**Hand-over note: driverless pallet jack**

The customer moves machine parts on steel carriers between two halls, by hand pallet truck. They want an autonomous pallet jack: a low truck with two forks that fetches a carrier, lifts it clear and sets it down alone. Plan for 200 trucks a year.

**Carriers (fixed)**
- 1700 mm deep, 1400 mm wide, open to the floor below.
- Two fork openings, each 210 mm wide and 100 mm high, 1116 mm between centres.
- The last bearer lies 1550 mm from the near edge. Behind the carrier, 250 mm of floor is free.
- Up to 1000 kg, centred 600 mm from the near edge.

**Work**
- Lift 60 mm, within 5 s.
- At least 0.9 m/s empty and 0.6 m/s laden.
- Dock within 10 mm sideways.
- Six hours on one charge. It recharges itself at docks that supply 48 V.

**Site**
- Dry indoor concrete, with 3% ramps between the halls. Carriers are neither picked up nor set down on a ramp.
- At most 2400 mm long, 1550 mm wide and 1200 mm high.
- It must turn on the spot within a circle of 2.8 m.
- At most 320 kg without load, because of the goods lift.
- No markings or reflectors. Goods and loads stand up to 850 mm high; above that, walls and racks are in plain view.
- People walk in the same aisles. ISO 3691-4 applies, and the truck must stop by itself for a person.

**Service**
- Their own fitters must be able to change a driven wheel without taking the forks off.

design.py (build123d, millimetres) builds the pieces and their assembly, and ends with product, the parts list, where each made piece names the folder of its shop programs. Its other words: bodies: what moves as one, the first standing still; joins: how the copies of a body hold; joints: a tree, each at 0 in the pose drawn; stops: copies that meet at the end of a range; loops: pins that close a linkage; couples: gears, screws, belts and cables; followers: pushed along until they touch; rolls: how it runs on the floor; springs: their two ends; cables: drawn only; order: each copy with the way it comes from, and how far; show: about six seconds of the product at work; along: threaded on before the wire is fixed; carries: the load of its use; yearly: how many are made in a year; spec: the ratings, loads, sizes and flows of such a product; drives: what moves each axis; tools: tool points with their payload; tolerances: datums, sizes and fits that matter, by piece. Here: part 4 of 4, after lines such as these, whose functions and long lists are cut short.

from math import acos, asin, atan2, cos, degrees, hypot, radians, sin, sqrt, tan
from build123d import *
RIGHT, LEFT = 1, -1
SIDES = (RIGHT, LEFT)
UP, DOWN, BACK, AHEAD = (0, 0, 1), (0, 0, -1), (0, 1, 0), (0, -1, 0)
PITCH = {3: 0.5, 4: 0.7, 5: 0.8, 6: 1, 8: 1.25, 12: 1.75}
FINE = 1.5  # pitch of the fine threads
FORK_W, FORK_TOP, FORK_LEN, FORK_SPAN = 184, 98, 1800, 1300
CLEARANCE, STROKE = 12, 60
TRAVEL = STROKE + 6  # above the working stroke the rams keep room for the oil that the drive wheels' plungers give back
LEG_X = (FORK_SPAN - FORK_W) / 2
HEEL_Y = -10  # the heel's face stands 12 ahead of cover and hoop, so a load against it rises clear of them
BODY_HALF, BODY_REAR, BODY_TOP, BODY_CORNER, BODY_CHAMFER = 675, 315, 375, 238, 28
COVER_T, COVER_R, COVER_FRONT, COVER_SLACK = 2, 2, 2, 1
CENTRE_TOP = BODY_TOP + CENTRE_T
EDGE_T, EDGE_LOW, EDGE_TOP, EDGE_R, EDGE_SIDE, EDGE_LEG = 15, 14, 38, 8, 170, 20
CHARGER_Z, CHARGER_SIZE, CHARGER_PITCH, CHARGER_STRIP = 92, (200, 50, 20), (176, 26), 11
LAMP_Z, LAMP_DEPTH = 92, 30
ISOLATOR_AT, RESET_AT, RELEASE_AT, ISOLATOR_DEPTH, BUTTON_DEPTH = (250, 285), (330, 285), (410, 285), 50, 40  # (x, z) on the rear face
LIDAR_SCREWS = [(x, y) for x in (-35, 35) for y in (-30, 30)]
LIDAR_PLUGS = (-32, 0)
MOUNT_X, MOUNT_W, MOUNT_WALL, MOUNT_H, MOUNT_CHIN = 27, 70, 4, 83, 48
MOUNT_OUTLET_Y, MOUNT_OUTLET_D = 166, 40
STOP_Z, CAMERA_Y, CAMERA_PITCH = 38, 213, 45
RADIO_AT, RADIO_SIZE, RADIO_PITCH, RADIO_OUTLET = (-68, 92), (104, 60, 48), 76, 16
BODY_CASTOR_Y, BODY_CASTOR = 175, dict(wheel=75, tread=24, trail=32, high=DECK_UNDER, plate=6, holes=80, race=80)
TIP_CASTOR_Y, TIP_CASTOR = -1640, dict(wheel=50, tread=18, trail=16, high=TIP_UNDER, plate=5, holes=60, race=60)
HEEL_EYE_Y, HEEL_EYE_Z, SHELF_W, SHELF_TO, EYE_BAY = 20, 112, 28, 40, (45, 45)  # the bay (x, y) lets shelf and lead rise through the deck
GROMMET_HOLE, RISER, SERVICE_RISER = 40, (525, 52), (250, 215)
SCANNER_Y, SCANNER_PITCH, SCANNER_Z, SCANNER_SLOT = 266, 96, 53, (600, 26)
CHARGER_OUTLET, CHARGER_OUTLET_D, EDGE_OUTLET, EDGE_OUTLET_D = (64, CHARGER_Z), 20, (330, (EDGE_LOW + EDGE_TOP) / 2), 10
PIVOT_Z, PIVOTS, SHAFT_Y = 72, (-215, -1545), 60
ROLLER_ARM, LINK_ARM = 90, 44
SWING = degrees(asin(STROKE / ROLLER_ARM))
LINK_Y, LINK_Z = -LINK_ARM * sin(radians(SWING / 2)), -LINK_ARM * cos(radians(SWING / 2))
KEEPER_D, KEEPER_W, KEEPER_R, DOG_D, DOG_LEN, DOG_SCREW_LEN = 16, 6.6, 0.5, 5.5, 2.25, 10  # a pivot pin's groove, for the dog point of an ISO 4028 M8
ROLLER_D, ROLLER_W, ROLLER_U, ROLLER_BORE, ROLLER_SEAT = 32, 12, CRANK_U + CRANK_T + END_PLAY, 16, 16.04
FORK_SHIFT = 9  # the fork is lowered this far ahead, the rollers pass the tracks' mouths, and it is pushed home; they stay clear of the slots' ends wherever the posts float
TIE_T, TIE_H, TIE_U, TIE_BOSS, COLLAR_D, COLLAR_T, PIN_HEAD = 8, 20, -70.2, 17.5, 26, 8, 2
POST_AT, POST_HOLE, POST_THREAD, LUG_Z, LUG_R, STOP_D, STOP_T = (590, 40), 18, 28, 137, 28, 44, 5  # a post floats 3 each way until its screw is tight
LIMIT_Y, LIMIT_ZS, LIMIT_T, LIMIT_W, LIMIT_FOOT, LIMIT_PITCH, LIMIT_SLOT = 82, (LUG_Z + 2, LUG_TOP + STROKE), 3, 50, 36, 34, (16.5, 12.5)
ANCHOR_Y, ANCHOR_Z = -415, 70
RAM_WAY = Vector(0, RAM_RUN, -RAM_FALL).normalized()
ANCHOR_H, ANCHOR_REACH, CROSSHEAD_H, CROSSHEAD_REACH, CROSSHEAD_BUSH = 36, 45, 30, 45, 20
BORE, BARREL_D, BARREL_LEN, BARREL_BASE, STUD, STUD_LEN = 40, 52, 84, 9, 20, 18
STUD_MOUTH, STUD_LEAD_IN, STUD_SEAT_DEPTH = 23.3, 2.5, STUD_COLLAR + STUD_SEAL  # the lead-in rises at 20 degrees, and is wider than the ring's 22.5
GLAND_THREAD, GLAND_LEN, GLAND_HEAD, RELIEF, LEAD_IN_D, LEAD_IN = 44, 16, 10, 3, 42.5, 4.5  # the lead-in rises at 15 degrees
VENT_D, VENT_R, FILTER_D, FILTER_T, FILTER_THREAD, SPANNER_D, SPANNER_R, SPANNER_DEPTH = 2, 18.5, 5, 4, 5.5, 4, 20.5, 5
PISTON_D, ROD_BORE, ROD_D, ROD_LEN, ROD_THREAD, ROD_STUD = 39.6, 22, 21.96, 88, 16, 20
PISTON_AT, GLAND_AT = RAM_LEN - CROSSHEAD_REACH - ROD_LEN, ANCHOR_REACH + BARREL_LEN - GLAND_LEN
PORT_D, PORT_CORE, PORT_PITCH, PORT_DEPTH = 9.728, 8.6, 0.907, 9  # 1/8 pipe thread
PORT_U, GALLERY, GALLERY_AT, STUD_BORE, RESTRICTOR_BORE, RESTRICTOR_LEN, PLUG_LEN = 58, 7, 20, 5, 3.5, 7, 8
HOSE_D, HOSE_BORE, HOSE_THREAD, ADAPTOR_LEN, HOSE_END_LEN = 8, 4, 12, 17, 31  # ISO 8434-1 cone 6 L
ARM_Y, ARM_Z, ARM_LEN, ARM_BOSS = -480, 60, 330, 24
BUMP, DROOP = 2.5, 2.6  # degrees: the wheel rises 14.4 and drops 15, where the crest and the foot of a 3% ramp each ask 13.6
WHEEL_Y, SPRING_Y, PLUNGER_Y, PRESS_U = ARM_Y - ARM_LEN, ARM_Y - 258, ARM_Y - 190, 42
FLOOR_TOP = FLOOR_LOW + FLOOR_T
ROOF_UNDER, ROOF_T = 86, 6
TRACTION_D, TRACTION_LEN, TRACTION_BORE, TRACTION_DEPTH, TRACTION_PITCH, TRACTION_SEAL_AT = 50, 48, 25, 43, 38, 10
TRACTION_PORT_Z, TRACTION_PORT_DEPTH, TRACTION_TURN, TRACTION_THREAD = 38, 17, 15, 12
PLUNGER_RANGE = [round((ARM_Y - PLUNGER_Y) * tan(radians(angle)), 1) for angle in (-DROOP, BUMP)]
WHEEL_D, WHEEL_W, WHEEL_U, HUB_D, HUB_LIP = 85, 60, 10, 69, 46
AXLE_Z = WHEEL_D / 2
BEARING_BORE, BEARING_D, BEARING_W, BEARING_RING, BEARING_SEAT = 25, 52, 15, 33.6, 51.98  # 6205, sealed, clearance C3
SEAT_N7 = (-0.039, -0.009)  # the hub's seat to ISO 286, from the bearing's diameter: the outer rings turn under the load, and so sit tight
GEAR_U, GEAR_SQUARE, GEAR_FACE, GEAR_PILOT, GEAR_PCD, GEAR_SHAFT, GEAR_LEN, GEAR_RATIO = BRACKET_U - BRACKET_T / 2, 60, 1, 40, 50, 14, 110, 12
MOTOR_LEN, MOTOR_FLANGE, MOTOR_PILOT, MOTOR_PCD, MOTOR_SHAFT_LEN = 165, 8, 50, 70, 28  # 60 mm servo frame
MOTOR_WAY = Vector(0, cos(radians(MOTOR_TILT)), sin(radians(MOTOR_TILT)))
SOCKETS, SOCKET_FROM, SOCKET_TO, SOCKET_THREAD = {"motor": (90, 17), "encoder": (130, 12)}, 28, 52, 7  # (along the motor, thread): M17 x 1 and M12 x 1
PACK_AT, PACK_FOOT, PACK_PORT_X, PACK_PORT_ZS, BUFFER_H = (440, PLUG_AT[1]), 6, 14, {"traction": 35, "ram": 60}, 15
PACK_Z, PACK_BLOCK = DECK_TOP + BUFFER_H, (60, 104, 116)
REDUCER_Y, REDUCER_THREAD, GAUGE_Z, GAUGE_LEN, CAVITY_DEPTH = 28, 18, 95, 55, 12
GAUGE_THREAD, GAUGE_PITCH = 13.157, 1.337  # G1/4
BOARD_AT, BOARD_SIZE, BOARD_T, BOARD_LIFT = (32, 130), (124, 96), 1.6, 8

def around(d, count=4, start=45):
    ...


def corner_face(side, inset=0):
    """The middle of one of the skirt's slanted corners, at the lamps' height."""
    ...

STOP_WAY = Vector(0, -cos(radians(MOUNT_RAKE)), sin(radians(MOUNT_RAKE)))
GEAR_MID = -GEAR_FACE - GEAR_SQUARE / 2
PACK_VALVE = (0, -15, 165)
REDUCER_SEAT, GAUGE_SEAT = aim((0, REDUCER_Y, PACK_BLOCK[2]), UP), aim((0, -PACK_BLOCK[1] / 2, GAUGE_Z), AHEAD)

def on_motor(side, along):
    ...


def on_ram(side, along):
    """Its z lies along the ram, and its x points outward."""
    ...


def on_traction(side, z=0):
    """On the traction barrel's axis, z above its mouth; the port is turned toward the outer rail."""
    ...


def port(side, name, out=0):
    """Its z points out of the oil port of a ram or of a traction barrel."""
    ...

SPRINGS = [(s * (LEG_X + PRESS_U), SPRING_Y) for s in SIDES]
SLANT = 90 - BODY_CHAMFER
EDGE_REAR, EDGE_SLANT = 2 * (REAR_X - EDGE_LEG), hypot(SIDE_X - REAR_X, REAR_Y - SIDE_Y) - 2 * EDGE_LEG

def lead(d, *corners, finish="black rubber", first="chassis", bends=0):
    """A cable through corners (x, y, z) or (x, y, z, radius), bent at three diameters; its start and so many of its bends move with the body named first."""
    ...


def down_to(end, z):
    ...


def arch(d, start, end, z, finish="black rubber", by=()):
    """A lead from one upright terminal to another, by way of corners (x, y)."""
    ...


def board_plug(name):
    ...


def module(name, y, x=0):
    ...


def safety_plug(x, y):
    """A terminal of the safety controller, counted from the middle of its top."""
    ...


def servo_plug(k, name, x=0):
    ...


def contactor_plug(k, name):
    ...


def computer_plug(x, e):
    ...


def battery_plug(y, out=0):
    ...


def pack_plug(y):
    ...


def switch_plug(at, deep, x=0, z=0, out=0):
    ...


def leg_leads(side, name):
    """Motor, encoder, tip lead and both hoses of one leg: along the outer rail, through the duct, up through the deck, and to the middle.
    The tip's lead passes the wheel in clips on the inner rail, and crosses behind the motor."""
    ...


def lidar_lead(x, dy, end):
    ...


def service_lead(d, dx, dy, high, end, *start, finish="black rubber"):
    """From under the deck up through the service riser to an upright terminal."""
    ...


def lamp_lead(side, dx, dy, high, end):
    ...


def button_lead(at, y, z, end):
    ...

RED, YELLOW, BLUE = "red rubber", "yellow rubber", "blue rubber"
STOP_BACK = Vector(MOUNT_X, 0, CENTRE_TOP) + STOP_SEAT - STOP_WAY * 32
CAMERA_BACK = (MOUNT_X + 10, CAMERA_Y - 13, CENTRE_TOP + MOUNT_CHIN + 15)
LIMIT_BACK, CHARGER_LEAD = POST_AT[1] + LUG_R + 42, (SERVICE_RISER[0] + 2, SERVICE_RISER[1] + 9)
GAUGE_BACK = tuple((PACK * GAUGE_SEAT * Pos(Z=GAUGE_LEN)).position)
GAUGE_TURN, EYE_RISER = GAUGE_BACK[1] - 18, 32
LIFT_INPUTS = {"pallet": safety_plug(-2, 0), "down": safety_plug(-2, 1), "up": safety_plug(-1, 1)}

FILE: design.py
# Rails. 48 V, 45 Ah from the battery through the 50 A fuse and the isolator, on 10 mm2; behind the main contactor it feeds both servo drives (10 A, 30 A peak each,
# on 6 mm2) and, behind the pump contactor, the pump (20 A), which runs only at a standstill. The precharge relay fills the drives' capacitors before the main contactor closes.
# The 6 A control fuse feeds the converter for 24 V, 6 A: safety controller, board, scanner, lidar, sensors, lamps, brakes and coils, and the converter for 12 V, 5 A: computer,
# camera, switch and wireless module. Each motor and its brake hang on one servo drive by the orange cable, its encoder by the green one. The pallet sensor and both limit
# switches end on the safety controller, and are looped on from there to the board's inputs; the board drives the pump contactor and the lowering valve from the 24 V that
# the safety controller switches, and sounds its buzzer on that one's signals "warning" and "stopped".
# Safety. The controller reads the stop button, the scanner, the safety edge, both tip sensors, both limit switches, the pallet sensor, the pressure on the traction plungers
# and, from the drives, both encoders; it lights the tip and corner lamps, and stops the pump at the upper switch.
# It allows more than 0.3 m/s only once the fork has reached that switch, while the lower one stays clear and the oil holds 2 bar or more: then the whole load rides on the oil,
# and the tyres grip for 2.3 m/s2. It holds the truck to 1 m/s empty, to 0.7 m/s above 15 bar or with a pallet at the heel, and to 0.3 m/s at any point of it forks first or in a turn.
# From 0.3 m/s a stop takes 75 mm of the tip sensors' 220; with 1000 kg on a fork that rests on its bulkheads it takes 150, and the scanner's field for that speed is as long.
# It picks the scanner's field by speed, and shrinks it at a crawl before the dock. Over Ethernet the warning field slows the computer down.
# A loss of pressure above that speed is a trip too. At a trip the drives brake to rest at 1.5 m/s2, feeding the battery; only then is their torque cut and do the holding brakes close.
# The truck goes on by itself once the way is clear. The stop button also drops the main contactor after that ramp, and waits for the reset button. The release button opens
# both brakes, with the torque cut, so that a stranded truck can be pushed; the computer parks the truck with a tenth of the charge left for this.
# On the board, supply, safe contact, pump, valve, CAN and sensors each have a plug of their own kind, and like plugs have like pins.
CABLES = [
    *leg_leads(RIGHT, "right"), *leg_leads(LEFT, "left"),
    lidar_lead(LIDAR_PLUGS[0], 5, module("switch", -16, -8)),
    lidar_lead(LIDAR_PLUGS[1], -5, module("24 V", -19)),
    lead(7, battery_plug(45), battery_plug(45, 50), *down_to(module("fuse", -12), battery_plug(0)[2]), finish=RED),
    lead(7, module("fuse", 12), (*module("fuse", 12)[:2], 289), switch_plug(ISOLATOR_AT, ISOLATOR_DEPTH, -5, 4, 24), switch_plug(ISOLATOR_AT, ISOLATOR_DEPTH, -5, 4), finish=RED),
    lead(7, switch_plug(ISOLATOR_AT, ISOLATOR_DEPTH, 5, -4), switch_plug(ISOLATOR_AT, ISOLATOR_DEPTH, 5, -4, 26), *down_to(contactor_plug(0, "in"), 270), finish=RED),
    arch(6, contactor_plug(0, "out"), contactor_plug(1, "in"), 228, RED),
    *[arch(5, contactor_plug(0, "out"), servo_plug(k, "supply", -6), 252 + 6 * k, RED) for k in (0, 1)],
    arch(4, contactor_plug(0, "in"), module("precharge", 18), 246, RED, [(10, 272)]),
    arch(4, contactor_plug(0, "out"), module("precharge", 7), 250, RED, [(45, 246), (0, 246)]),
    arch(7, contactor_plug(1, "out"), pack_plug(10), 322, RED),
    lead(7, battery_plug(23), battery_plug(23, 50), (300, 160, 320), *down_to(pack_plug(-10), 320)),
    *[lead(5, battery_plug(-5 - 10 * k), battery_plug(-5 - 10 * k, 50), *down_to(servo_plug(k, "supply", 6), 300)) for k in (0, 1)],
    lead(4, battery_plug(-25), battery_plug(-25, 30), (*battery_plug(-25, 30)[:2], 280), *down_to(module("24 V", 8, -12), 280)),
    arch(5, contactor_plug(0, "in"), module("control fuse", 18), 262, RED, [(20, 282), (-170, 282)]),
    arch(4, module("control fuse", 0), module("24 V", 16, -12), 254, RED),
    arch(4, module("24 V", 0, -12), module("12 V", 16), 248),
    arch(4, module("24 V", 16, 0), safety_plug(-2, 2), 248),
    arch(4, module("24 V", -16, 12), board_plug("supply"), 256),
    arch(4, module("12 V", 0), module("switch", 16), 248),
    arch(4, module("12 V", -16), computer_plug(40, 1), 250),
    arch(5, module("switch", -16, 8), computer_plug(-20, 1), 252, BLUE),
    arch(5, module("switch", -8, 8), safety_plug(-2, -1), 268, BLUE),
    arch(4, computer_plug(52, 1), board_plug("computer"), 222, by=[(35, 186)]),
    arch(4, board_plug("drives"), servo_plug(0, "control", -8), 248),
    arch(4, servo_plug(0, "control", 8), servo_plug(1, "control", -8), 246),
    arch(4, safety_plug(2, 0), contactor_plug(0, "coil"), 256),
    arch(4, safety_plug(-1, -0.5), module("precharge", -4.5), 245),
    *[arch(4, safety_plug(2 - k, -1), servo_plug(k, "control"), 264 + 5 * k, YELLOW) for k in (0, 1)],
    *[arch(4, servo_plug(k, "encoder", -9), safety_plug(k, 0), 279 - 5 * k, "green rubber") for k in (0, 1)],
    *[arch(4, safety_plug(x, -2), board_plug(name), z, YELLOW) for name, x, z in (("warning", -1, 251), ("stopped", 0, 251), ("safe", 1, 246))],
    arch(4, board_plug("pump"), contactor_plug(1, "coil"), 240),
    arch(4, board_plug("valve"), (PACK_AT[0] + PACK_VALVE[0], PACK_AT[1] + PACK_VALVE[1], PACK_Z + PACK_VALVE[2]), 312),
    lead(4, battery_plug(-50), battery_plug(-50, 60), *down_to(computer_plug(-30, -1), 290)),
    lead(5, tuple(STOP_BACK), tuple(STOP_BACK - STOP_WAY * 14), (MOUNT_X, MOUNT_OUTLET_Y - 4, 325), *down_to(safety_plug(0, -1), 325), finish=YELLOW),
    button_lead(RESET_AT, 250, 305, safety_plug(1, 1)), button_lead(RELEASE_AT, 240, 311, safety_plug(0, 1)),
    lead(4, CAMERA_BACK, (CAMERA_BACK[0], MOUNT_OUTLET_Y + 8, CAMERA_BACK[2]), (CAMERA_BACK[0], MOUNT_OUTLET_Y + 8, 330), *down_to(computer_plug(10, 1), 330)),
    lead(5, (*RADIO_AT, CENTRE_TOP), (*RADIO_AT, 330), *down_to(module("switch", 0, 8), 330), finish=BLUE),
    service_lead(5, -10, 2, 276, safety_plug(2, 1), (40, SCANNER_Y - 10, 80), (100, SCANNER_Y - 10, 80), finish=YELLOW),
    service_lead(5, -9, -5, 296, module("switch", -8, -8), (40, SCANNER_Y - 22, 80), (100, SCANNER_Y - 22, 80), finish=BLUE),
    service_lead(4, 10, 1, 300, safety_plug(2, 2), (EDGE_OUTLET[0], BODY_REAR - COVER_T, EDGE_OUTLET[1]), (EDGE_OUTLET[0], SERVICE_RISER[1] + 1, EDGE_OUTLET[1]), finish=YELLOW),
    lamp_lead(RIGHT, 8, -7, 316, safety_plug(1, 2)), lamp_lead(LEFT, -1, -10, 321, safety_plug(0, 2)),
    lead(10, (CHARGER_OUTLET[0], BODY_REAR - COVER_T, CHARGER_Z), (CHARGER_OUTLET[0], SCANNER_Y + 4, CHARGER_Z), (CHARGER_LEAD[0] - 80, SCANNER_Y - 6, 74), (*CHARGER_LEAD, 74),
         (*CHARGER_LEAD, 335), (0, 205, 335), battery_plug(32, 60), battery_plug(32)),
    lead(4, (15, HEEL_EYE_Y, HEEL_EYE_Z), (EYE_RISER, HEEL_EYE_Y, HEEL_EYE_Z), (EYE_RISER, HEEL_EYE_Y, 268, 30), (-110, 110, 268), *down_to(LIFT_INPUTS["pallet"], 268),
         first="fork", bends=1),
    *[lead(4, (POST_AT[0], LIMIT_BACK, z), (POST_AT[0], LIMIT_BACK + out, z), (POST_AT[0], LIMIT_BACK + out, top), (-95, LIMIT_BACK + out, top), *down_to(LIFT_INPUTS[name], top),
           finish=YELLOW) for name, z, out, top in (("down", LIMIT_ZS[0], 24, 290), ("up", LIMIT_ZS[1], 15, 302))],
    *[arch(4, LIFT_INPUTS[name], board_plug(name), z, by=by) for name, z, by in (("pallet", 262, []), ("down", 274, [(-90, 215)]), ("up", 278, [(-90, 215)]))],
    lead(5, GAUGE_BACK, (GAUGE_BACK[0], GAUGE_TURN, GAUGE_BACK[2]), (GAUGE_BACK[0], GAUGE_TURN, 336), (-80, GAUGE_TURN, 336), *down_to(safety_plug(-1, 2), 336), finish=YELLOW),
]


# ---------------------------------------------------------------- the product

def copies(name, *numbers):
    return [f"{name}-{n}" for n in numbers]


def batch(name, k, size):
    """The k-th run of size copies, counted from 0."""
    return copies(name, *range(k * size + 1, (k + 1) * size + 1))


def each(k, *names):
    return [f"{name}-{k + 1}" for name in names]


def put(names, way=UP, travel=60):
    return {"put": [names] if isinstance(names, str) else names, "from": list(way), "travel": travel}


def group(name, first, *steps):
    return {"group": name, "steps": [{"put": [first] if isinstance(first, str) else first}, *steps]}


def made(material, finish, *names):
    return {name: {"folder": name.lower().replace(" ", "_"), "material": material, "finish": finish} for name in names}


def bought(what, finish, grams, material="mild steel S235", threads=()):
    return {"bought": what, "finish": finish, "material": material, "grams": grams, **({"threads": list(threads)} if threads else {})}


def thread(male, d, start, end, pitch=None):
    return {"male": male, "d": d, "pitch": pitch or PITCH[d], "from": list(start), "to": list(end)}


def bush(bore, outside, length, grams):
    return bought(f"PTFE-lined wrapped bush {bore} x {outside} x {length}, ISO 3547", "bronze", grams, "phosphor bronze")

def seal_ring(what, grams):
    return bought(what, "#2f6f8f rubber", grams, "rubber NBR")


BLACK, WHITE, ZINC, PLASTIC = "#1d1e22 paint", "white paint", "zinc steel", "#17181a plastic"
S235, S355, CRMO, ALU = "mild steel S235", "structural steel S355", "alloy steel 42CrMo4", "aluminium 6061-T6"
GEARBOX = "right-angle planetary gearbox 12:1, 60 mm frame, 40 Nm, sealed, output shaft 14 x 80 to order with a spline 6 x 11 x 14, ISO 14"
MOTOR = "servo motor 48 V 400 W 3000 rpm, 60 mm frame, with 24 V brake and encoder"
BIG_CASTOR, SMALL_CASTOR = "twin-wheel swivel castor 75 mm, 500 kg", "low twin-wheel swivel castor 50 mm, 300 kg"
TOP_LIDAR, CHARGER = "2D navigation lidar, 360 degrees, 30 m, 24 V 10 W", "charging contact block, two poles, 60 V 30 A"

PIECES = {
    **made(S235, BLACK, "Fork shell", "Nose plate", "Nose band", "Nose backing", "Front wall", "Skirt", "Bulkhead", "Heel bulkhead", "Guide lug", "Heel plate", "Eye shelf", "Centre plate"),
    **made(S355, BLACK, "Deck", "Outer rail", "Inner rail", "Stop bulkhead", "Drive roof", "Front roof", "Ram roof", "Knee plate", "Tip plate", "Tip gusset", "Tie bar"),
    **made(S355, ZINC, "Crank plate", "Crank hub", "Lever", "Shaft hanger", "Drive bracket", "Left drive bracket", "Arm cheek", "Droop stop"),
    **made("wear steel 450 HB", ZINC, "Arm floor"),
    **made(S235, ZINC, "Spring spigot", "Lead duct", "Stop washer", "Limit bracket", "Battery tray", "Battery strap"),
    **made("case-hardening steel 16MnCr5", "steel", "Pivot pin", "Roller pin", "Link pin", "Lever pin", "Roller", "Track block"),
    **made(CRMO, "blackened steel", "Spindle", "Cross shaft"),
    **made("steel C45", "blackened steel", "Anchor block", "Crosshead", "Ram barrel", "Drive cap", "Collar"),
    **made("steel C45", "steel", "Wheel hub", "Inner spacer", "Outer spacer"),
    **made("steel C45", "chrome", "Piston rod", "Traction plunger", "Guide post"),
    **made("phosphor bronze", "bronze", "Gland", "Traction barrel"),
    **made("TPU", "#c8641e plastic", "Tyre"),
    **made("acetal (POM)", "grey plastic", "Wear plug"),
    **made("spring steel", "blackened steel", "Drive spring"),
    **made("steel DC01", WHITE, "Cover top", "Cover wall"),
    **made(S235, WHITE, "Hoop", "Lidar tray", "Cage bow", "Cage plate"),
    **made(ALU, "aluminium", "Electronics plate", "Spacer", "Pillar"),
    **made("rubber EPDM", "black rubber", "Battery pad"),
    **made("foam", "black rubber", "Strap pad"),
    **made("PA12", PLASTIC, "Sensor mount"),
    **made("FR4", "green plastic", "IO board"),
    **{name: {"bought": size} for size, names in {
        "ISO4762 M3x6": ["Board screw"], "ISO4762 M3x8": ["Camera screw"], "ISO4762 M3x25": ["Eye screw"], "ISO4762 M4x6": ["Rail screw"],
        "ISO4762 M4x8": ["Radio screw", "Clip screw", "Duct screw"], "ISO4762 M4x10": ["Unit screw"],
        "ISO4762 M5x10": ["Bracket screw", "Scanner screw", "Lidar screw"], "ISO4762 M5x16": ["Motor screw", "Charger screw"], "ISO4762 M5x30": ["Pillar screw"],
        "ISO4762 M6x10": ["Strap screw"], "ISO4762 M6x12": ["Castor screw", "Pack screw", "Spigot screw"], "ISO4762 M8x10": ["Hoop screw"], "ISO4762 M8x16": ["Droop screw"],
        "ISO4762 M8x20": ["Hanger screw"], "ISO4762 M12x30": ["Post screw"], "ISO10642 M4x12": ["Cap screw"], "ISO10642 M5x16": ["Barrel screw"], "ISO10642 M5x25": ["Spindle screw"],
        "ISO4026 M6x8": ["Lever set screw", "Link set screw"], "ISO4035 M12x1": ["Limit nut"], "TAPPING 3.9x13": ["Mount screw"],
        "ISO7380 M5x8": ["Cover screw"], "BEARING 6205": ["Bearing inner ring", "Bearing outer ring"], "ORING 17x2.5": ["Stud seal"]}.items() for name in names},
    "Track screw": {"bought": "ISO10642 M6x16", "finish": "blackened steel"},
    "Plate screw": {"bought": "ISO7380 M5x10", "finish": "blackened steel"},
    "Rail bush": bush(20, 23, 8, 6), "Tie bush": bush(20, 23, 8, 6), "Roller bush": bush(20, 23, 10, 8), "Crosshead bush": bush(20, 23, 20, 15),
    "Guide bush": bush(30, 34, 20, 30), "Hanger bush": bush(30, 34, 20, 30),
    "Pivot set screw": bought("set screw with dog point M8 x 10, ISO 4028", "blackened steel", 2.7, CRMO, [thread(True, 8, (0, 0, 0), (0, 0, DOG_LEN - DOG_SCREW_LEN))]),
    "Retaining ring": {**bought("retaining ring (circlip) 25 x 1.2, DIN 471", "blackened steel", 1.9, "spring steel"), "flexible": True},
    "Lever dowel": bought("slotted spring pin 10 x 50, ISO 8752", "blackened steel", 19, "spring steel"),
    "Piston seal": seal_ring("hydraulic piston U-cup seal 40 x 32 x 5.7, 160 bar", 3), "Plunger seal": seal_ring("hydraulic rod U-cup seal 25 x 33 x 5.7, 160 bar", 2.2),
    "Rod wiper": seal_ring("rod wiper 22 x 30 x 5, ISO 6195", 2), "Plunger wiper": seal_ring("rod wiper 25 x 33 x 5, ISO 6195", 2.4),
    "Guide band": {**bought("PTFE guide band 4 x 1.55 for a 40 mm bore, ISO 10766", "#6b5a3a plastic", 1.5, "PTFE"), "flexible": True},
    "Vent filter": bought("sintered breather plug M5 x 4, 25 micron", "bronze", 0.5, "sintered bronze", [thread(True, FILTER_D, (0, 0, 0), (0, 0, -FILTER_T))]),
    "Restrictor valve": bought("screw-in restrictor check valve G1/8, free flow inward, 0.8 mm orifice outward, 500 bar", "steel", 3,
                               threads=[thread(True, PORT_D, (0, 0, 0), (0, 0, -RESTRICTOR_LEN), PORT_PITCH)]),
    "Reducing valve": bought("leak-free pressure reducing cartridge valve M18 x 1.5, set to 80 bar, free flow in reverse", ZINC, 130,
                             threads=[thread(True, REDUCER_THREAD, (0, 0, 0), (0, 0, -CAVITY_DEPTH), FINE)]),
    "Pressure sensor": bought("two-channel safety pressure sensor 160 bar, G1/4, 24 V, 4 to 20 mA, PL d", "steel", 110, "stainless steel 304",
                              [thread(True, GAUGE_THREAD, (0, 0, 0), (0, 0, -CAVITY_DEPTH), GAUGE_PITCH)]),
    "Gallery plug": bought("taper plug R1/8, DIN 906", ZINC, 4, threads=[thread(True, PORT_D, (0, 0, 0), (0, 0, -PLUG_LEN), PORT_PITCH)]),
    "Hose adaptor": bought("hydraulic adaptor R1/8 to cone 6 L, 315 bar", ZINC, 17,
                           threads=[thread(True, PORT_D, (0, 0, 0), (0, 0, -7), PORT_PITCH), thread(True, HOSE_THREAD, (0, 0, ADAPTOR_LEN), (0, 0, 7), FINE)]),
    "Hose end": bought("crimped end of a DN4 hydraulic hose, swivel nut 6 L, 250 bar", ZINC, 35, threads=[thread(False, HOSE_THREAD, (0, 0, -8), (0, 0, 0), FINE)]),
    "Gear case": bought(GEARBOX, "aluminium", 950, ALU, [*[thread(False, 5, (x, y, 0), (x, y, -13)) for x, y in around(GEAR_PCD)],
                                                         *[thread(False, 5, (x, GEAR_LEN, GEAR_MID + z), (x, GEAR_LEN - 12, GEAR_MID + z)) for x, z in around(MOTOR_PCD)]]),
    "Gear output": bought(GEARBOX, "steel", 300, CRMO), "Gear input": bought(GEARBOX, "steel", 500, CRMO),
    "Motor": bought(MOTOR, "black paint", 1400, ALU, [thread(True, d, (0, -SOCKET_TO, z), (0, SOCKET_THREAD + 2 - SOCKET_TO, z), 1) for z, d in SOCKETS.values()]),
    "Motor rotor": bought(MOTOR, "steel", 500),
    **{f"{name.title()} plug": bought(f"keyed circular plug M{d} x 1 with coupling ring, moulded on its lead", PLASTIC, 1.5 * d, "PA6", [thread(False, d, (0, 0, -SOCKET_THREAD), (0, 0, 0), 1)])
       for name, (z, d) in SOCKETS.items()},
    "Body castor plate": bought(BIG_CASTOR, ZINC, 550), "Body castor fork": bought(BIG_CASTOR, ZINC, 450), "Body castor wheels": bought(BIG_CASTOR, "#c8641e plastic", 800),
    "Tip castor plate": bought(SMALL_CASTOR, ZINC, 260), "Tip castor fork": bought(SMALL_CASTOR, ZINC, 180), "Tip castor wheels": bought(SMALL_CASTOR, "#c8641e plastic", 300),
    "Power pack": bought("hydraulic power pack 48 V 800 W, 1.5 L/min, 1 L tank, check valve with a 130 bar relief on each side, 24 V lowering valve with a 2 L/min flow control, "
                         "and a second pair of outlets behind a cartridge cavity", "grey paint", 8500,
                         threads=[thread(False, d, seat.position, (seat * Pos(Z=-CAVITY_DEPTH - 3)).position, pitch)
                                  for d, pitch, seat in ((REDUCER_THREAD, FINE, REDUCER_SEAT), (GAUGE_THREAD, GAUGE_PITCH, GAUGE_SEAT))]),
    "Rubber mount": bought("rubber mount 20 x 15, M6 male and female", "black rubber", 18, "rubber NR",
                           [thread(True, 6, (0, 0, 0), (0, 0, -6)), thread(False, 6, (0, 0, BUFFER_H), (0, 0, BUFFER_H - 8))]),
    "Battery": bought("LiFePO4 battery 48 V 45 Ah, made to order with its terminals on a step, with protection board, thermistor, CAN and a fused charge port that stays dead off the dock", "#27508c paint", 22500),
    "Computer": bought("fanless navigation computer with inertial unit, 12 V 30 W", "dark grey paint", 1200, ALU),
    "Servo drive": bought("servo drive 48 V 10 A, 30 A peak, CAN, safe stop 1 and safe torque off, brake output, encoder output", "black paint", 420, ALU),
    "Contactor": bought("DC contactor 48 V 100 A, coil 24 V", PLASTIC, 300, "PBT-GF30"),
    "Top-hat rail": bought("top-hat rail 35 x 7.5 x 230, EN 60715", ZINC, 76),
    "Ethernet switch": bought("Ethernet switch, 5 ports, one with power over Ethernet, 12 V 8 W, for top-hat rail", "#2f6f8f plastic", 180, "PA6"),
    "Converter 12 V": bought("DC converter 24 V to 12 V 60 W, for top-hat rail", "light grey plastic", 220, "PA6"),
    "Converter 24 V": bought("DC converter 48 V to 24 V 150 W, for top-hat rail", "light grey plastic", 380, "PA6"),
    "Safety controller": bought("programmable safety controller 24 V with speed monitoring of two encoders, two analogue inputs and Ethernet, for top-hat rail", "yellow plastic", 330, "PA6"),
    "Precharge relay": bought("precharge relay with a 47 ohm resistor, coil 24 V, for top-hat rail", "light grey plastic", 130, "PA6"),
    "Fuse holder": bought("fuse holder with 50 A fuse 14 x 51, for top-hat rail", "white plastic", 130, "PA6"),
    "Control fuse": bought("fuse holder with 6 A fuse 10 x 38, for top-hat rail", "white plastic", 70, "PA6"),
    "Standoff": bought("hexagon standoff M3 x 8, male and female", "brass", 2, "brass C360", [thread(True, 3, (0, 0, 0), (0, 0, -5)), thread(False, 3, (0, 0, BOARD_LIFT), (0, 0, BOARD_LIFT - 6))]),
    "Photo eye": bought("photoelectric sensor 24 V, PNP, 300 mm", "#27508c plastic", 30, "ABS"),
    "Limit switch": bought("inductive safety sensor M12, 24 V, two PNP outputs, 4 mm, PL d", "nickel", 30, "brass C360", [thread(True, 12, (0, 0, 0), (0, 0, 35), 1)]),
    "Floor scanner": bought("safety laser scanner 24 V 5 W, with switched protective and warning fields, Ethernet and a mounting flange", "yellow plastic", 600, "PC"),
    **{name: bought(f"self-adhesive pressure-sensitive safety edge 24 x 15, straight, {length:.0f} long{ends}", "black rubber", round(0.31 * length), "rubber EPDM")
       for name, length, ends in (("Safety edge", EDGE_REAR, ", with lead"), ("Slant edge", EDGE_SLANT, ""), ("Side edge", EDGE_SIDE, ", with end resistor"))},
    **{name: bought(f"self-adhesive moulded corner connector for a safety edge 24 x 15, {angle} degrees", "black rubber", 16, "rubber EPDM")
       for name, angle in (("Rear edge corner", BODY_CHAMFER), ("Side edge corner", SLANT))},
    "Tip lamp": bought("blue LED floor lamp 24 V 1 W", "#2f5fff plastic", 12, "PC"),
    "Corner lamp": bought("red LED signal lamp 24 V 0.5 W, 22 mm hole", "#e02a20 plastic", 20, "PC", [thread(True, 22, (0, 0, 0), (0, 0, -14), FINE)]),
    "Tip splitter": bought("T-splitter for two M8 sensor leads", PLASTIC, 6, "PA6"),
    "Charging block": bought(CHARGER, PLASTIC, 260, "acetal (POM)"), "Charging strip": bought(CHARGER, "brass", 52, "brass C260"),
    "Grommet": bought("rubber grommet for a 40 mm hole in 8 mm plate", "black rubber", 8, "rubber EPDM"),
    "Hoop grommet": bought("rubber grommet for a 24 mm hole in 2 mm sheet", "black rubber", 1.5, "rubber EPDM"),
    "Lead grommet": bought("rubber grommet for a 12 mm hole in 5 mm plate", "black rubber", 0.9, "rubber EPDM"),
    "Lane trim": bought("rubber edge trim for 6 mm plate, 75 long", "black rubber", 2, "rubber EPDM"),
    "Cable clip": bought("P-clip for a 4 mm lead and an M4 screw", PLASTIC, 0.7, "PA6"),
    "Hole plug": bought("ribbed blanking plug for a 15 mm hole", "white plastic", 0.6, "HDPE"),
    "Filler plug": bought("snap-in blanking plug for a 90 mm hole", "#3f6fc0 plastic", 20, "PP"),
    "Tube plug": bought("ribbed plug for square tube 40 x 40 x 2", "white plastic", 8, "HDPE"),
    "Isolator": bought("rotary battery isolator 48 V 100 A, 22 mm hole", "red plastic", 150, "PA6", [thread(True, 22, (0, 0, 7), (0, 0, -COVER_T), FINE)]),
    **{name: bought("push button 24 V, 22 mm hole", finish, 30, "PA6", [thread(True, 22, (0, 0, 0), (0, 0, -14), FINE)])
       for name, finish in (("Reset button", "#3f6fc0 plastic"), ("Release button", PLASTIC))},
    "Stop button": bought("emergency stop button 40 mm, two normally closed contacts, 24 V, 22 mm hole", "#e0564e plastic", 45, "PA6", [thread(True, 22, (0, 0, 0), (0, 0, -14), FINE)]),
    "Panel nut": bought("ring nut M22 x 1.5", PLASTIC, 3, "PA6", [thread(False, 22, (0, 0, 0), (0, 0, 5), FINE)]),
    "Depth camera": bought("stereo depth camera, USB, 5 V 2 W", "dark grey paint", 60, ALU, [thread(False, 3, (e * CAMERA_PITCH / 2, 0, 0), (e * CAMERA_PITCH / 2, 0, 7)) for e in (-1, 1)]),
    "Wireless module": bought("wireless client, powered over Ethernet, 4 W", BLACK, 280, ALU, [thread(False, 4, (e * RADIO_PITCH / 2, 0, 0), (e * RADIO_PITCH / 2, 0, 10)) for e in (-1, 1)]),
    "Lidar base": bought(TOP_LIDAR, "#6fc4c4 paint", 350, ALU, [thread(False, 5, (x, y, 0), (x, y, 10)) for x, y in LIDAR_SCREWS]),
    "Lidar housing": bought(TOP_LIDAR, PLASTIC, 400, "ABS"), "Lidar window": bought(TOP_LIDAR, "#4a2026 plastic", 30, "PC"), "Lidar plug": bought(TOP_LIDAR, PLASTIC, 15, "PA6"),
}
for piece, threads in {
    "Anchor block": [thread(False, STUD, (0, 0, ANCHOR_REACH - STUD_SEAT_DEPTH), (0, 0, ANCHOR_REACH - STUD_LEN - 2), FINE)],
    "Ram barrel": [thread(True, STUD, (0, 0, -STUD_SEAT_DEPTH), (0, 0, -STUD_LEN), FINE), thread(False, GLAND_THREAD, (0, 0, BARREL_LEN), (0, 0, BARREL_LEN - GLAND_LEN), FINE)],
    "Gland": [thread(True, GLAND_THREAD, (0, 0, 0), (0, 0, GLAND_LEN - RELIEF), FINE)],
    "Piston rod": [thread(True, ROD_THREAD, (0, 0, ROD_LEN + RELIEF), (0, 0, ROD_LEN + ROD_STUD), FINE)],
    "Crosshead": [thread(False, ROD_THREAD, (0, 0, -CROSSHEAD_REACH), (0, 0, ROD_STUD + 3 - CROSSHEAD_REACH), FINE)],
}.items():
    PIECES[piece]["threads"] = threads

ACROSS = [1, 0, 0]
BODIES = {"chassis": ["Deck-1"],
          "fork": ["Heel plate-1", "Eye shelf-1", "Photo eye-3", *copies("Eye screw", 9, 10), *batch("Track block", 0, 8), *batch("Track screw", 0, 16), *batch("Wear plug", 0, 8),
                   *[name for k in (0, 1) for name in each(k, "Fork shell", "Nose plate", "Nose band", "Nose backing", "Guide lug", "Guide bush")]],
          "cross shaft": ["Cross shaft-1", *[name for k in (0, 1) for name in each(k, "Lever", "Lever dowel", "Lever pin", "Lever set screw")]]}
JOINTS = [{"name": "lift", "type": "slide", "on": "chassis", "moves": "fork", "at": [0, POST_AT[1], LUG_Z], "axis": UP, "range": [0, TRAVEL]},
          {"name": "cross shaft", "type": "hinge", "on": "chassis", "moves": "cross shaft", "at": [0, SHAFT_Y, PIVOT_Z], "axis": ACROSS}]
STOPS = [{"joint": "lift", "at": 0, "between": ["Fork shell-1", "Bulkhead-1"]}, {"joint": "lift", "at": TRAVEL, "between": ["Piston rod-1", "Gland-1"]}]
RAIL_MODULES = each(0, "Ethernet switch", "Converter 12 V", "Converter 24 V", "Safety controller", "Precharge relay", "Fuse holder", "Control fuse")
EDGE_LENGTHS = ["Safety edge-1", *[name for k in (0, 1) for name in each(k, "Rear edge corner", "Slant edge", "Side edge corner", "Side edge")]]
JOINS = [["Front wall-1", "Deck-1", "weld"], ["Skirt-1", "Deck-1", "weld"], ["Cover top-1", "Cover wall-1", "weld"], ["Lidar tray-1", "Hoop-1", "weld"],
         ["Eye shelf-1", "Heel plate-1", "weld"], ["Filler plug-1", "Cover top-1", "snap"], ["Battery pad-1", "Battery tray-1", "glue"], ["Strap pad-1", "Battery strap-1", "glue"],
         *[[name, "Skirt-1", "glue"] for name in EDGE_LENGTHS], *[[name, "Top-hat rail-1", "snap"] for name in RAIL_MODULES]]
LOOPS, COUPLES, FOLLOWERS, COIL_SPRINGS, DRIVES, ROLLING, RUNNING_GEAR = [], [], [], [], [], [], []

for k, (side, hand) in enumerate(zip(SIDES, ("right", "left"))):
    x, out, inward = side * LEG_X, (side, 0, 0), (-side, 0, 0)
    one = lambda name: f"{name}-{k + 1}"
    link = lambda y, u=TIE_U: [x + side * u, y + LINK_Y, PIVOT_Z + LINK_Z]

    # Weldments and bushes
    JOINS += [[one(a), b if b[-1].isdigit() else one(b), "weld"] for a, b in (
        ("Outer rail", "Deck-1"), ("Inner rail", "Deck-1"), ("Inner rail", "Front wall-1"), ("Fork shell", "Heel plate-1"), ("Guide lug", "Heel plate-1"), ("Nose plate", "Nose band"),
        ("Nose backing", "Nose plate"), ("Nose plate", "Fork shell"), ("Nose band", "Fork shell"), ("Cage bow", "Lidar tray-1"), ("Cage bow", "Cage plate-1"))]
    rails = each(k, "Outer rail", "Inner rail")
    bulkheads, bays = batch("Bulkhead", k, 2), each(k, "Drive roof", "Front roof", "Ram roof", "Knee plate")
    JOINS += [[name, rail_name, "weld"] for name in (*bulkheads, *bays, *each(k, "Heel bulkhead", "Stop bulkhead", "Tip plate")) for rail_name in rails]
    JOINS += [[one(a), b, "weld"] for a, b in (("Drive roof", bulkheads[0]), ("Front roof", bulkheads[1]), ("Front roof", one("Stop bulkhead")), ("Knee plate", one("Heel bulkhead")))]
    JOINS += [[name, one("Fork shell"), "press"] for name in (*batch("Wear plug", k, 2), *batch("Wear plug", 2 + k, 2))]
    JOINS += [[name, other, "weld"] for name, rail_name in zip(batch("Tip gusset", k, 2), rails) for other in (rail_name, one("Tip plate"))]
    JOINS += [[name, rails[n % 2], "press"] for n, name in enumerate(batch("Rail bush", k, 8))]
    JOINS += [[name, one(seat), "press"] for names, seat in ((batch("Tie bush", k, 3), "Tie bar"), (batch("Crosshead bush", k, 2), "Crosshead"), ([one("Hanger bush")], "Shaft hanger"),
                                                             (batch("Bearing outer ring", k, 2), "Wheel hub"), ([one("Lever dowel")], "Lever"),
                                                             ([one("Guide bush")], "Guide lug")) for name in names]
    JOINS += [[one("Tyre"), one("Wheel hub"), "overmould"], *[[name, "Hoop-1", "press"] for name in (one("Tube plug"), *batch("Hole plug", k, 2))]]
    *crank_pins, anchor_pin, arm_pin = batch("Pivot pin", k, 4)

    # Swing arm and drive module
    web, arm_hub, arm_screw = ("Drive bracket-1", "Left drive bracket-1")[k], f"Crank hub-{5 + k}", f"Pivot set screw-{5 + k}"
    axle = [x + side * (WHEEL_U + WHEEL_W / 2), WHEEL_Y, AXLE_Z]
    inner_rings, outer_rings = batch("Bearing inner ring", k, 2), batch("Bearing outer ring", k, 2)
    JOINS += [[a, b, "weld"] for a in (web, one("Arm cheek")) for b in (arm_hub, one("Arm floor"))]
    BODIES[f"{hand} carrier"] = [web, arm_hub, arm_pin, arm_screw, *each(k, "Arm floor", "Arm cheek", "Spring spigot", "Spigot screw", "Gear case", "Motor", "Motor plug", "Encoder plug"),
                                 *each(k, "Spindle", "Inner spacer", "Retaining ring"), *batch("Motor screw", k, 4), *batch("Spindle screw", k, 4), *inner_rings]
    BODIES[f"{hand} wheel"] = [*each(k, "Wheel hub", "Tyre", "Drive cap", "Outer spacer", "Gear output"), *batch("Cap screw", k, 4), *outer_rings]
    BODIES[f"{hand} rotor"] = each(k, "Motor rotor", "Gear input")
    BODIES[f"{hand} plunger"] = [one("Traction plunger")]
    # The wheel drops below the level floor only where that has a dip. Ramps are driven with the fork raised; lowered, it leaves the wheel 7 of its rise
    JOINTS += [{"name": f"{hand} suspension", "type": "hinge", "on": "chassis", "moves": f"{hand} carrier", "at": [x, ARM_Y, ARM_Z], "axis": [-1, 0, 0], "range": [-DROOP, BUMP],
                "after": {"lift": STROKE}},
               {"name": f"{hand} plunger", "type": "slide", "on": "chassis", "moves": f"{hand} plunger", "at": on_traction(side, TRACTION_LEN / 2).position, "axis": UP,
                "range": PLUNGER_RANGE},
               {"name": f"{hand} wheel", "type": "hinge", "on": f"{hand} carrier", "moves": f"{hand} wheel", "at": axle, "axis": ACROSS},
               {"name": f"{hand} rotor", "type": "hinge", "on": f"{hand} carrier", "moves": f"{hand} rotor", "at": on_motor(side, GEAR_LEN).position, "axis": MOTOR_WAY}]
    STOPS += [{"joint": f"{hand} suspension", "at": BUMP, "between": [web, one("Stop bulkhead")]}, {"joint": f"{hand} suspension", "at": -DROOP, "between": [web, one("Droop stop")]}]
    FOLLOWERS.append({"joint": f"{hand} plunger", "between": each(k, "Traction plunger", "Arm floor"), "toward": -1})
    COUPLES.append({"follows": f"{hand} rotor", "drive": f"{hand} wheel", "ratio": side * GEAR_RATIO, "between": each(k, "Gear input", "Gear output"), "unit": True})
    COIL_SPRINGS.append({"copy": one("Drive spring"), "from": [f"{hand} carrier", [*SPRINGS[k], FLOOR_TOP]], "to": ["chassis", [*SPRINGS[k], ROOF_UNDER]]})
    # 1.27 Nm and three times that at the motor, through 12:1 at 92%; the peak is held to the gearbox's 40 Nm
    DRIVES.append({"joint": f"{hand} wheel", "by": each(k, "Motor", "Motor rotor"), "rated": 14, "peak": 40, "speed": 1500, "brake": True})
    ROLLING.append([f"{hand} wheel", one("Tyre")])
    traction_way = port(side, "traction").z_axis.direction
    RUNNING_GEAR += [
        group(f"{hand} wheel", one("Wheel hub"), {"put": [one("Tyre")], "in_place": "poured"}, put([inner_rings[0], outer_rings[0]], out, 70),
              put(each(k, "Inner spacer", "Outer spacer"), out, 60), put([inner_rings[1], outer_rings[1]], out, 60)),
        group(f"{hand} arm", web, put(one("Arm floor"), out), put(arm_hub, out, 100), put(one("Arm cheek"), out, 40)),
        group(f"{hand} gear motor", each(k, "Gear case", "Gear output", "Gear input"), put(each(k, "Motor", "Motor rotor"), MOTOR_WAY, 50), put(batch("Motor screw", k, 4), MOTOR_WAY, 180)),
        group(f"{hand} drive", f"@{hand} arm", put(f"@{hand} gear motor", inward, 100), put(one("Spindle"), out, 90), put(batch("Spindle screw", k, 4), out, 80),
              put(f"@{hand} wheel", out, 90), put(one("Retaining ring"), out, 40), put(one("Drive cap"), out, 40), put(batch("Cap screw", k, 4), out, 30),
              put(one("Spring spigot")), put(one("Spigot screw")), put(each(k, "Motor plug", "Encoder plug"), out, 30)),
        group(f"{hand} traction", one("Traction barrel"), put(one("Plunger seal"), DOWN, 30), put(one("Plunger wiper"), DOWN, 20), put(one("Traction plunger"), DOWN, 50),
              put(f"Hose adaptor-{3 + k}", traction_way, 20), put(f"Hose end-{3 + k}", traction_way, 20)),
        put(f"@{hand} traction", DOWN, 90), put(batch("Barrel screw", k, 2), UP, 30), put(f"Spring spigot-{3 + k}", DOWN, 90), put(f"Spigot screw-{3 + k}", DOWN, 90),
        put(one("Drive spring"), DOWN, 90), put(f"@{hand} drive", DOWN, 110), put(arm_pin, out, 180), put(arm_screw, DOWN, 50),
        put(one("Droop stop"), DOWN, 50), put(batch("Droop screw", k, 2), AHEAD, 30)]

    # Cranks, tie bar and ram
    for n, (y, end) in enumerate(zip(PIVOTS, ("rear", "front"))):
        c, crank = 2 * k + n, f"{hand} {end} crank"
        plates, rollers, bushes = (batch(name, c, 2) for name in ("Crank plate", "Roller", "Roller bush"))
        BODIES[crank] = [*plates, *rollers, *bushes, *each(c, "Crank hub", "Roller pin", "Link pin", "Link set screw", "Collar", "Pivot set screw"), crank_pins[n]]
        JOINTS.append({"name": crank, "type": "hinge", "on": "chassis", "moves": crank, "at": [x, y, PIVOT_Z], "axis": ACROSS})
        LOOPS.append({"type": "slot", "between": ["fork", crank], "at": [x + ROLLER_U + ROLLER_W / 2, y + ROLLER_ARM, PIVOT_Z], "axis": ACROSS, "along": BACK})
        JOINS += [*[[f"Crank hub-{c + 1}", plate, "weld"] for plate in plates], *[[a, b, "press"] for a, b in zip(bushes, plates)], *[[name, f"Roller pin-{c + 1}", "press"] for name in rollers]]
        both_sides = lambda names, travel: [put(name, (e, 0, 0), travel) for name, e in zip(names, (1, -1))]
        RUNNING_GEAR.append(group(crank, f"Crank hub-{c + 1}", *both_sides(plates, 40), *both_sides(bushes, 20), put(f"Roller pin-{c + 1}", out, 150), *both_sides(rollers, 20),
                                  put(f"Collar-{c + 1}", inward, 20)))
    BODIES[f"{hand} tie"] = [one("Tie bar"), *batch("Tie bush", k, 3)]
    BODIES[f"{hand} barrel"] = [*each(k, "Anchor block", "Gallery plug", "Ram barrel", "Stud seal", "Restrictor valve", "Hose adaptor", "Hose end", "Gland", "Vent filter", "Rod wiper"),
                                anchor_pin, f"Pivot set screw-{7 + k}"]
    BODIES[f"{hand} rod"] = [*each(k, "Piston rod", "Piston seal", "Guide band", "Crosshead"), *batch("Crosshead bush", k, 2)]
    JOINTS += [{"name": f"{hand} tie", "type": "hinge", "on": f"{hand} rear crank", "moves": f"{hand} tie", "at": link(PIVOTS[0]), "axis": ACROSS},
               {"name": f"{hand} anchor", "type": "hinge", "on": "chassis", "moves": f"{hand} barrel", "at": [x, ANCHOR_Y, ANCHOR_Z], "axis": ACROSS},
               {"name": f"{hand} ram", "type": "slide", "on": f"{hand} barrel", "moves": f"{hand} rod", "at": on_ram(side, GLAND_AT).position, "axis": RAM_WAY}]
    LOOPS += [{"between": [f"{hand} tie", f"{hand} front crank"], "at": link(PIVOTS[1]), "axis": ACROSS},
              {"between": [f"{hand} tie", "cross shaft"], "at": link(SHAFT_Y), "axis": ACROSS},
              {"between": [f"{hand} rod", f"{hand} rear crank"], "at": link(PIVOTS[0], 0), "axis": ACROSS}]
    RUNNING_GEAR += [
        group(f"{hand} gland", one("Gland"), put(one("Rod wiper"), RAM_WAY, 20), put(one("Vent filter"), RAM_WAY, 20)),
        group(f"{hand} piston", one("Piston rod"), put(one("Piston seal"), -RAM_WAY, 20), {"put": [one("Guide band")], "in_place": "wound"}),
        group(f"{hand} crosshead", one("Crosshead"), *both_sides(batch("Crosshead bush", k, 2), 30)),
        group(f"{hand} ram", one("Ram barrel"), put(f"@{hand} piston", RAM_WAY, 90), put(f"@{hand} gland", RAM_WAY, 80), put(f"@{hand} crosshead", RAM_WAY, 30),
              put(each(k, "Restrictor valve", "Stud seal"), -RAM_WAY, 20), put(one("Anchor block"), -RAM_WAY, 30), put(one("Gallery plug"), out, 20),
              put(one("Hose adaptor"), RAM_WAY, 20), put(one("Hose end"), RAM_WAY, 20)),
        group(f"{hand} tie", one("Tie bar"), put(batch("Tie bush", k, 3), out, 20)),
        group(f"{hand} linkage", f"@{hand} rear crank", put(f"@{hand} ram", -RAM_WAY, 60), put(f"@{hand} tie", inward, 30), put(f"Link pin-{2 * k + 1}", inward, 140),
              put(f"@{hand} front crank", out, 30), put(f"Link pin-{2 * k + 2}", inward, 140), put(batch("Link set screw", k, 2), AHEAD, 20)),
        put(f"@{hand} linkage", DOWN, 120), put([*crank_pins, anchor_pin], out, 180),
        put(batch("Pivot set screw", k, 2), UP, 30), put(f"Pivot set screw-{7 + k}", (0, -RAM_WAY.Z, RAM_WAY.Y), 30),
        put(one("Lead duct"), DOWN, 70), put(batch("Duct screw", k, 2), inward, 180)]

    # Castors
    for where, y, size in (("Body", BODY_CASTOR_Y, BODY_CASTOR), ("Tip", TIP_CASTOR_Y, TIP_CASTOR)):
        swivel, wheels = f"{hand} {where.lower()} swivel", f"{hand} {where.lower()} castor"
        BODIES[swivel], BODIES[wheels] = [one(f"{where} castor fork")], [one(f"{where} castor wheels")]
        JOINTS += [{"name": swivel, "type": "hinge", "on": "chassis", "moves": swivel, "at": [x, y, size["high"] - size["plate"] - 3], "axis": UP},
                   {"name": wheels, "type": "hinge", "on": swivel, "moves": wheels, "at": [x, y + size["trail"], size["wheel"] / 2], "axis": ACROSS}]
        ROLLING.append([wheels, one(f"{where} castor wheels")])
        RUNNING_GEAR.append(put(each(k, f"{where} castor plate", f"{where} castor fork", f"{where} castor wheels"), DOWN, 120))

# The rated load asks 98 bar of the two 40 mm rams, through cranks of 90 to 44 and with 12% lost in seals and bushes; rated is 115 bar, peak the relief valve's 130.
# The pack's flow control lowers any load at 26 mm/s at most; should a hose burst, the rams' restrictor valves hold that to 70 mm/s. They let the oil in freely.
# Traction. Both plungers hang on the rams' oil behind the check valve and the reducing valve, so each wheel is pressed down with 28 N a bar, to 80 bar at most, and with 445 N
# by its spring and its own weight. 1000 kg at carrying height holds 74 bar: 2.5 kN a wheel, 40% of the gross weight. The reducing valve allows 2.7 kN, and with that load
# the nose would lift only at 4.6 kN if it lies 600 from the heel, and at 3.0 kN if 300. The empty fork holds 5 bar and rises on 8: 670 N a wheel, where the nose would lift at 720.
# The upper limit switch stops the pump at the working stroke. There the rams still take 8.6 cm3, and both plungers give back 8.1 on their way to the bump stops.
# At a friction of 0.6 a laden tyre passes 1.5 kN, more than the 940 N of the peak torque. The two turn the truck with 1120 Nm, where its castors ask 870.
DRIVES.append({"joint": "lift", "by": ["Ram barrel-1", "Piston rod-1"], "rated": 12000, "peak": 13700, "speed": 19, "brake": True})

LEVER_SIDE = (0, cos(radians(SWING / 2)), -sin(radians(SWING / 2)))
OUTWARD = list(enumerate((side, 0, 0) for side in SIDES))
# Every thread in the legs and on the deck's underside is set with medium thread-locking compound, and every pipe thread with sealant.
# The guide posts go in last, through the fork's bushes, and are tightened where those have put them.
ORDER = [
    {"put": ["Deck-1"]}, put(copies("Inner rail", 1, 2), DOWN, 120), put("Front wall-1", DOWN, 120), *[put(each(k, "Outer rail"), DOWN, 260) for k, out in OUTWARD],
    put([*batch("Bulkhead", 0, 4), *copies("Heel bulkhead", 1, 2), *copies("Stop bulkhead", 1, 2)], UP, 100),
    *[put(copies(name, 1, 2)) for name in ("Knee plate", "Ram roof", "Drive roof", "Front roof", "Tip plate")], put(batch("Tip gusset", 0, 4)),
    put("Skirt-1", BACK, 300),
    put(copies("Rail bush", 1, 3, 5, 7, 10, 12, 14, 16), ACROSS, 20), put(copies("Rail bush", 2, 4, 6, 8, 9, 11, 13, 15), (-1, 0, 0), 20),
    put(batch("Lane trim", 0, 6), AHEAD, 20), *[put(batch(name, k, 3), out, 20) for name in ("Cable clip", "Clip screw") for k, out in OUTWARD],
    *[put(names, -Vector(out), 20) for k, out in OUTWARD for names in ([f"Cable clip-{7 + k}", f"Tip splitter-{k + 1}"], batch("Clip screw", 3 + k, 2))],
    put([*copies("Photo eye", 1, 2), *copies("Tip lamp", 1, 2)], DOWN, 110), put(batch("Eye screw", 0, 8), DOWN, 110),
    *[put(f"Corner lamp-{k + 1}", corner_face(side).z_axis.direction, 35) for k, side in enumerate(SIDES)],
    *[{"put": [f"Panel nut-{5 + k}"], "path": [list(corner_face(side).z_axis.direction * -LAMP_DEPTH), [0, 0, -120]]} for k, side in enumerate(SIDES)],
    *RUNNING_GEAR, put(batch("Castor screw", 0, 16), DOWN, 110),
    *[group(f"hanger {k + 1}", f"Shaft hanger-{k + 1}", put(f"Hanger bush-{k + 1}", ACROSS, 30)) for k, out in OUTWARD],
    group("cross shaft", "Cross shaft-1", *[put(name, out) for k, out in OUTWARD for name in (f"@hanger {k + 1}", f"Lever-{k + 1}")], put(copies("Lever dowel", 1, 2), LEVER_SIDE)),
    put("@cross shaft", DOWN, 120), put(batch("Hanger screw", 0, 4), DOWN, 110),
    *[put(f"Lever pin-{k + 1}", -Vector(out), 50) for k, out in OUTWARD], put(copies("Lever set screw", 1, 2), LEVER_SIDE, 30),
    put("Floor scanner-1", DOWN, 110), put(copies("Scanner screw", 1, 2), DOWN, 110), put(["Charging block-1", *copies("Charging strip", 1, 2)], BACK), put(batch("Charger screw", 0, 4), BACK),
    put("Safety edge-1", BACK), *[put(name, way, 40) for k, out in OUTWARD for name, way in zip(
        each(k, "Rear edge corner", "Slant edge", "Side edge corner", "Side edge"), (BACK, *[corner_face(SIDES[k]).z_axis.direction] * 2, out))],
    put(batch("Grommet", 0, 3)),
    *[group(f"fork {k + 1}", f"Fork shell-{k + 1}", put(f"Nose band-{k + 1}", AHEAD), put(f"Nose plate-{k + 1}"), put(f"Nose backing-{k + 1}", DOWN, 100)) for k, out in OUTWARD],
    group("forks", "Heel plate-1", put([*copies("Guide lug", 1, 2), "Eye shelf-1"], BACK), put(["@fork 1", "@fork 2"], AHEAD), put(copies("Guide bush", 1, 2), UP, 25),
          put(batch("Track block", 0, 8), DOWN, 100), put(batch("Track screw", 0, 16)), *[put(batch("Wear plug", k, 4), -Vector(out), 20) for k, out in OUTWARD],
          put("Photo eye-3"), put(copies("Eye screw", 9, 10))),
    {"put": ["@forks"], "path": [[0, -FORK_SHIFT, 0], [0, 0, 260]]},
    put(copies("Guide post", 1, 2), UP, 120), *[put(copies(name, *numbers), way, 120) for numbers, way in (((1, 2), DOWN), ((3, 4), UP)) for name in ("Stop washer", "Post screw")],
    put("Limit bracket-1", UP, 160), put(copies("Bracket screw", 1, 2), UP, 160), put(copies("Limit nut", 1, 3), ACROSS, 40), put(copies("Limit switch", 1, 2), BACK), put(copies("Limit nut", 2, 4), BACK),
    group("pack", "Power pack-1", put("Reducing valve-1", UP, 30), put("Pressure sensor-1", AHEAD, 30)),
    put(batch("Rubber mount", 0, 4)), put("@pack", UP, 200), put(batch("Pack screw", 0, 4), UP, 200),
    put("Battery tray-1"), put("Battery pad-1"), put("Battery-1", UP, 200),
    group("strap", "Battery strap-1", put("Strap pad-1", DOWN, 250)), put("@strap", UP, 250), put(copies("Strap screw", 1, 2), UP, 250),
    group("electronics", "Electronics plate-1", put(["Computer-1", "Top-hat rail-1", *copies("Servo drive", 1, 2), *copies("Contactor", 1, 2)]), put(batch("Unit screw", 0, 12) + copies("Rail screw", 1, 2), UP, 110),
          put(RAIL_MODULES), put(batch("Standoff", 0, 4)), put("IO board-1", UP, 110),
          put(batch("Board screw", 0, 4), UP, 110)),
    put(batch("Spacer", 0, 4)), put("@electronics", UP, 200), put(batch("Pillar", 0, 4), UP, 120), put(batch("Pillar screw", 0, 4), DOWN, 120),
    group("hoop", "Hoop-1", put("Lidar tray-1"), put(copies("Cage bow", 1, 2)), put("Cage plate-1"), put(copies("Tube plug", 1, 2), DOWN),
          put(copies("Lead grommet", 1, 2), UP, 20), put("Hoop grommet-1", ACROSS, 20),
          put([*each(0, "Lidar base", "Lidar housing", "Lidar window"), *copies("Lidar plug", 1, 2)], BACK, 180), put(batch("Lidar screw", 0, 4), DOWN)),
    put("@hoop", UP, 440), *[put(batch(name, k, 2), out) for name in ("Hoop screw", "Hole plug") for k, out in OUTWARD],
    group("cover", "Cover wall-1", put("Cover top-1"), put("Isolator-1", AHEAD, 30), put(["Reset button-1", "Release button-1"], BACK), put("Panel nut-2", BACK, 30),
          put(copies("Panel nut", 3, 4), AHEAD), put("Filler plug-1")),
    put("@cover", UP, 240), put(batch("Cover screw", 0, 4), BACK),
    group("sensor mount", "Sensor mount-1", put("Stop button-1", STOP_WAY), {"put": ["Panel nut-1"], "path": [list(STOP_WAY * -30), [0, 0, -50]]}, put("Depth camera-1", BACK),
          put(copies("Camera screw", 1, 2), DOWN)),
    group("centre plate", "Centre plate-1", put(["@sensor mount", "Wireless module-1"]), put(batch("Mount screw", 0, 4) + copies("Radio screw", 1, 2), DOWN)),
    put("@centre plate"), put(batch("Plate screw", 0, 4)),
]

PAYLOAD, LOAD_CENTRE, RELIEF_BAR = 1000, 600, 130

product = {
    "name": "Autonomous pallet jack, 1000 kg",
    "yearly": 200,
    "pieces": PIECES,
    "bodies": BODIES,
    "joins": JOINS,
    "joints": JOINTS,
    "stops": STOPS,
    "loops": LOOPS,
    "couples": COUPLES,
    "followers": FOLLOWERS,
    "springs": COIL_SPRINGS,
    "drives": DRIVES,
    "rolls": {"along": BACK, "wheels": ROLLING},
    "tools": [{"on": f"Fork shell-{k + 1}", "at": [side * LEG_X, HEEL_Y - LOAD_CENTRE, FORK_TOP], "payload_kg": PAYLOAD / 2} for k, side in enumerate(SIDES)],
    "carries": [{"on": copies("Fork shell", 1, 2), "newtons": PAYLOAD * 9.81}],
    "tolerances": {"Wheel hub": {"features": [{"at": [0, 0, WHEEL_W / 2], "d": BEARING_SEAT, "size": [round(BEARING_D + limit - BEARING_SEAT, 3) for limit in SEAT_N7]}]}},
    "cables": CABLES,
    "order": ORDER,
    "show": [{"light": True, "seconds": 0.5}, {"move": {"roll": -600}, "seconds": 2}, {"move": {"lift": STROKE}, "seconds": 2}, {"move": {"roll": 500}, "seconds": 1.5},
             {"move": {"lift": 0}, "seconds": 1.5}],
    "spec": {"size": [1374, 2144, 1048], "grams": 276000, "volts": 48, "watts": 280, "run_hours": 6,
             "flows": [{"of": "oil", "bar": RELIEF_BAR, "in": port(side, name, ADAPTOR_LEN + HOSE_END_LEN - 2).position, "out": room.position, "bore": HOSE_BORE - 1} for side in SIDES
                       for name, room in (("ram", on_ram(side, ANCHOR_REACH + BARREL_BASE - 2)), ("traction", on_traction(side, TRACTION_PORT_Z)))],
             "loads": [{"in": name, "bar": RELIEF_BAR} for k in (0, 1) for name in each(k, "Ram barrel", "Traction barrel")]},
}
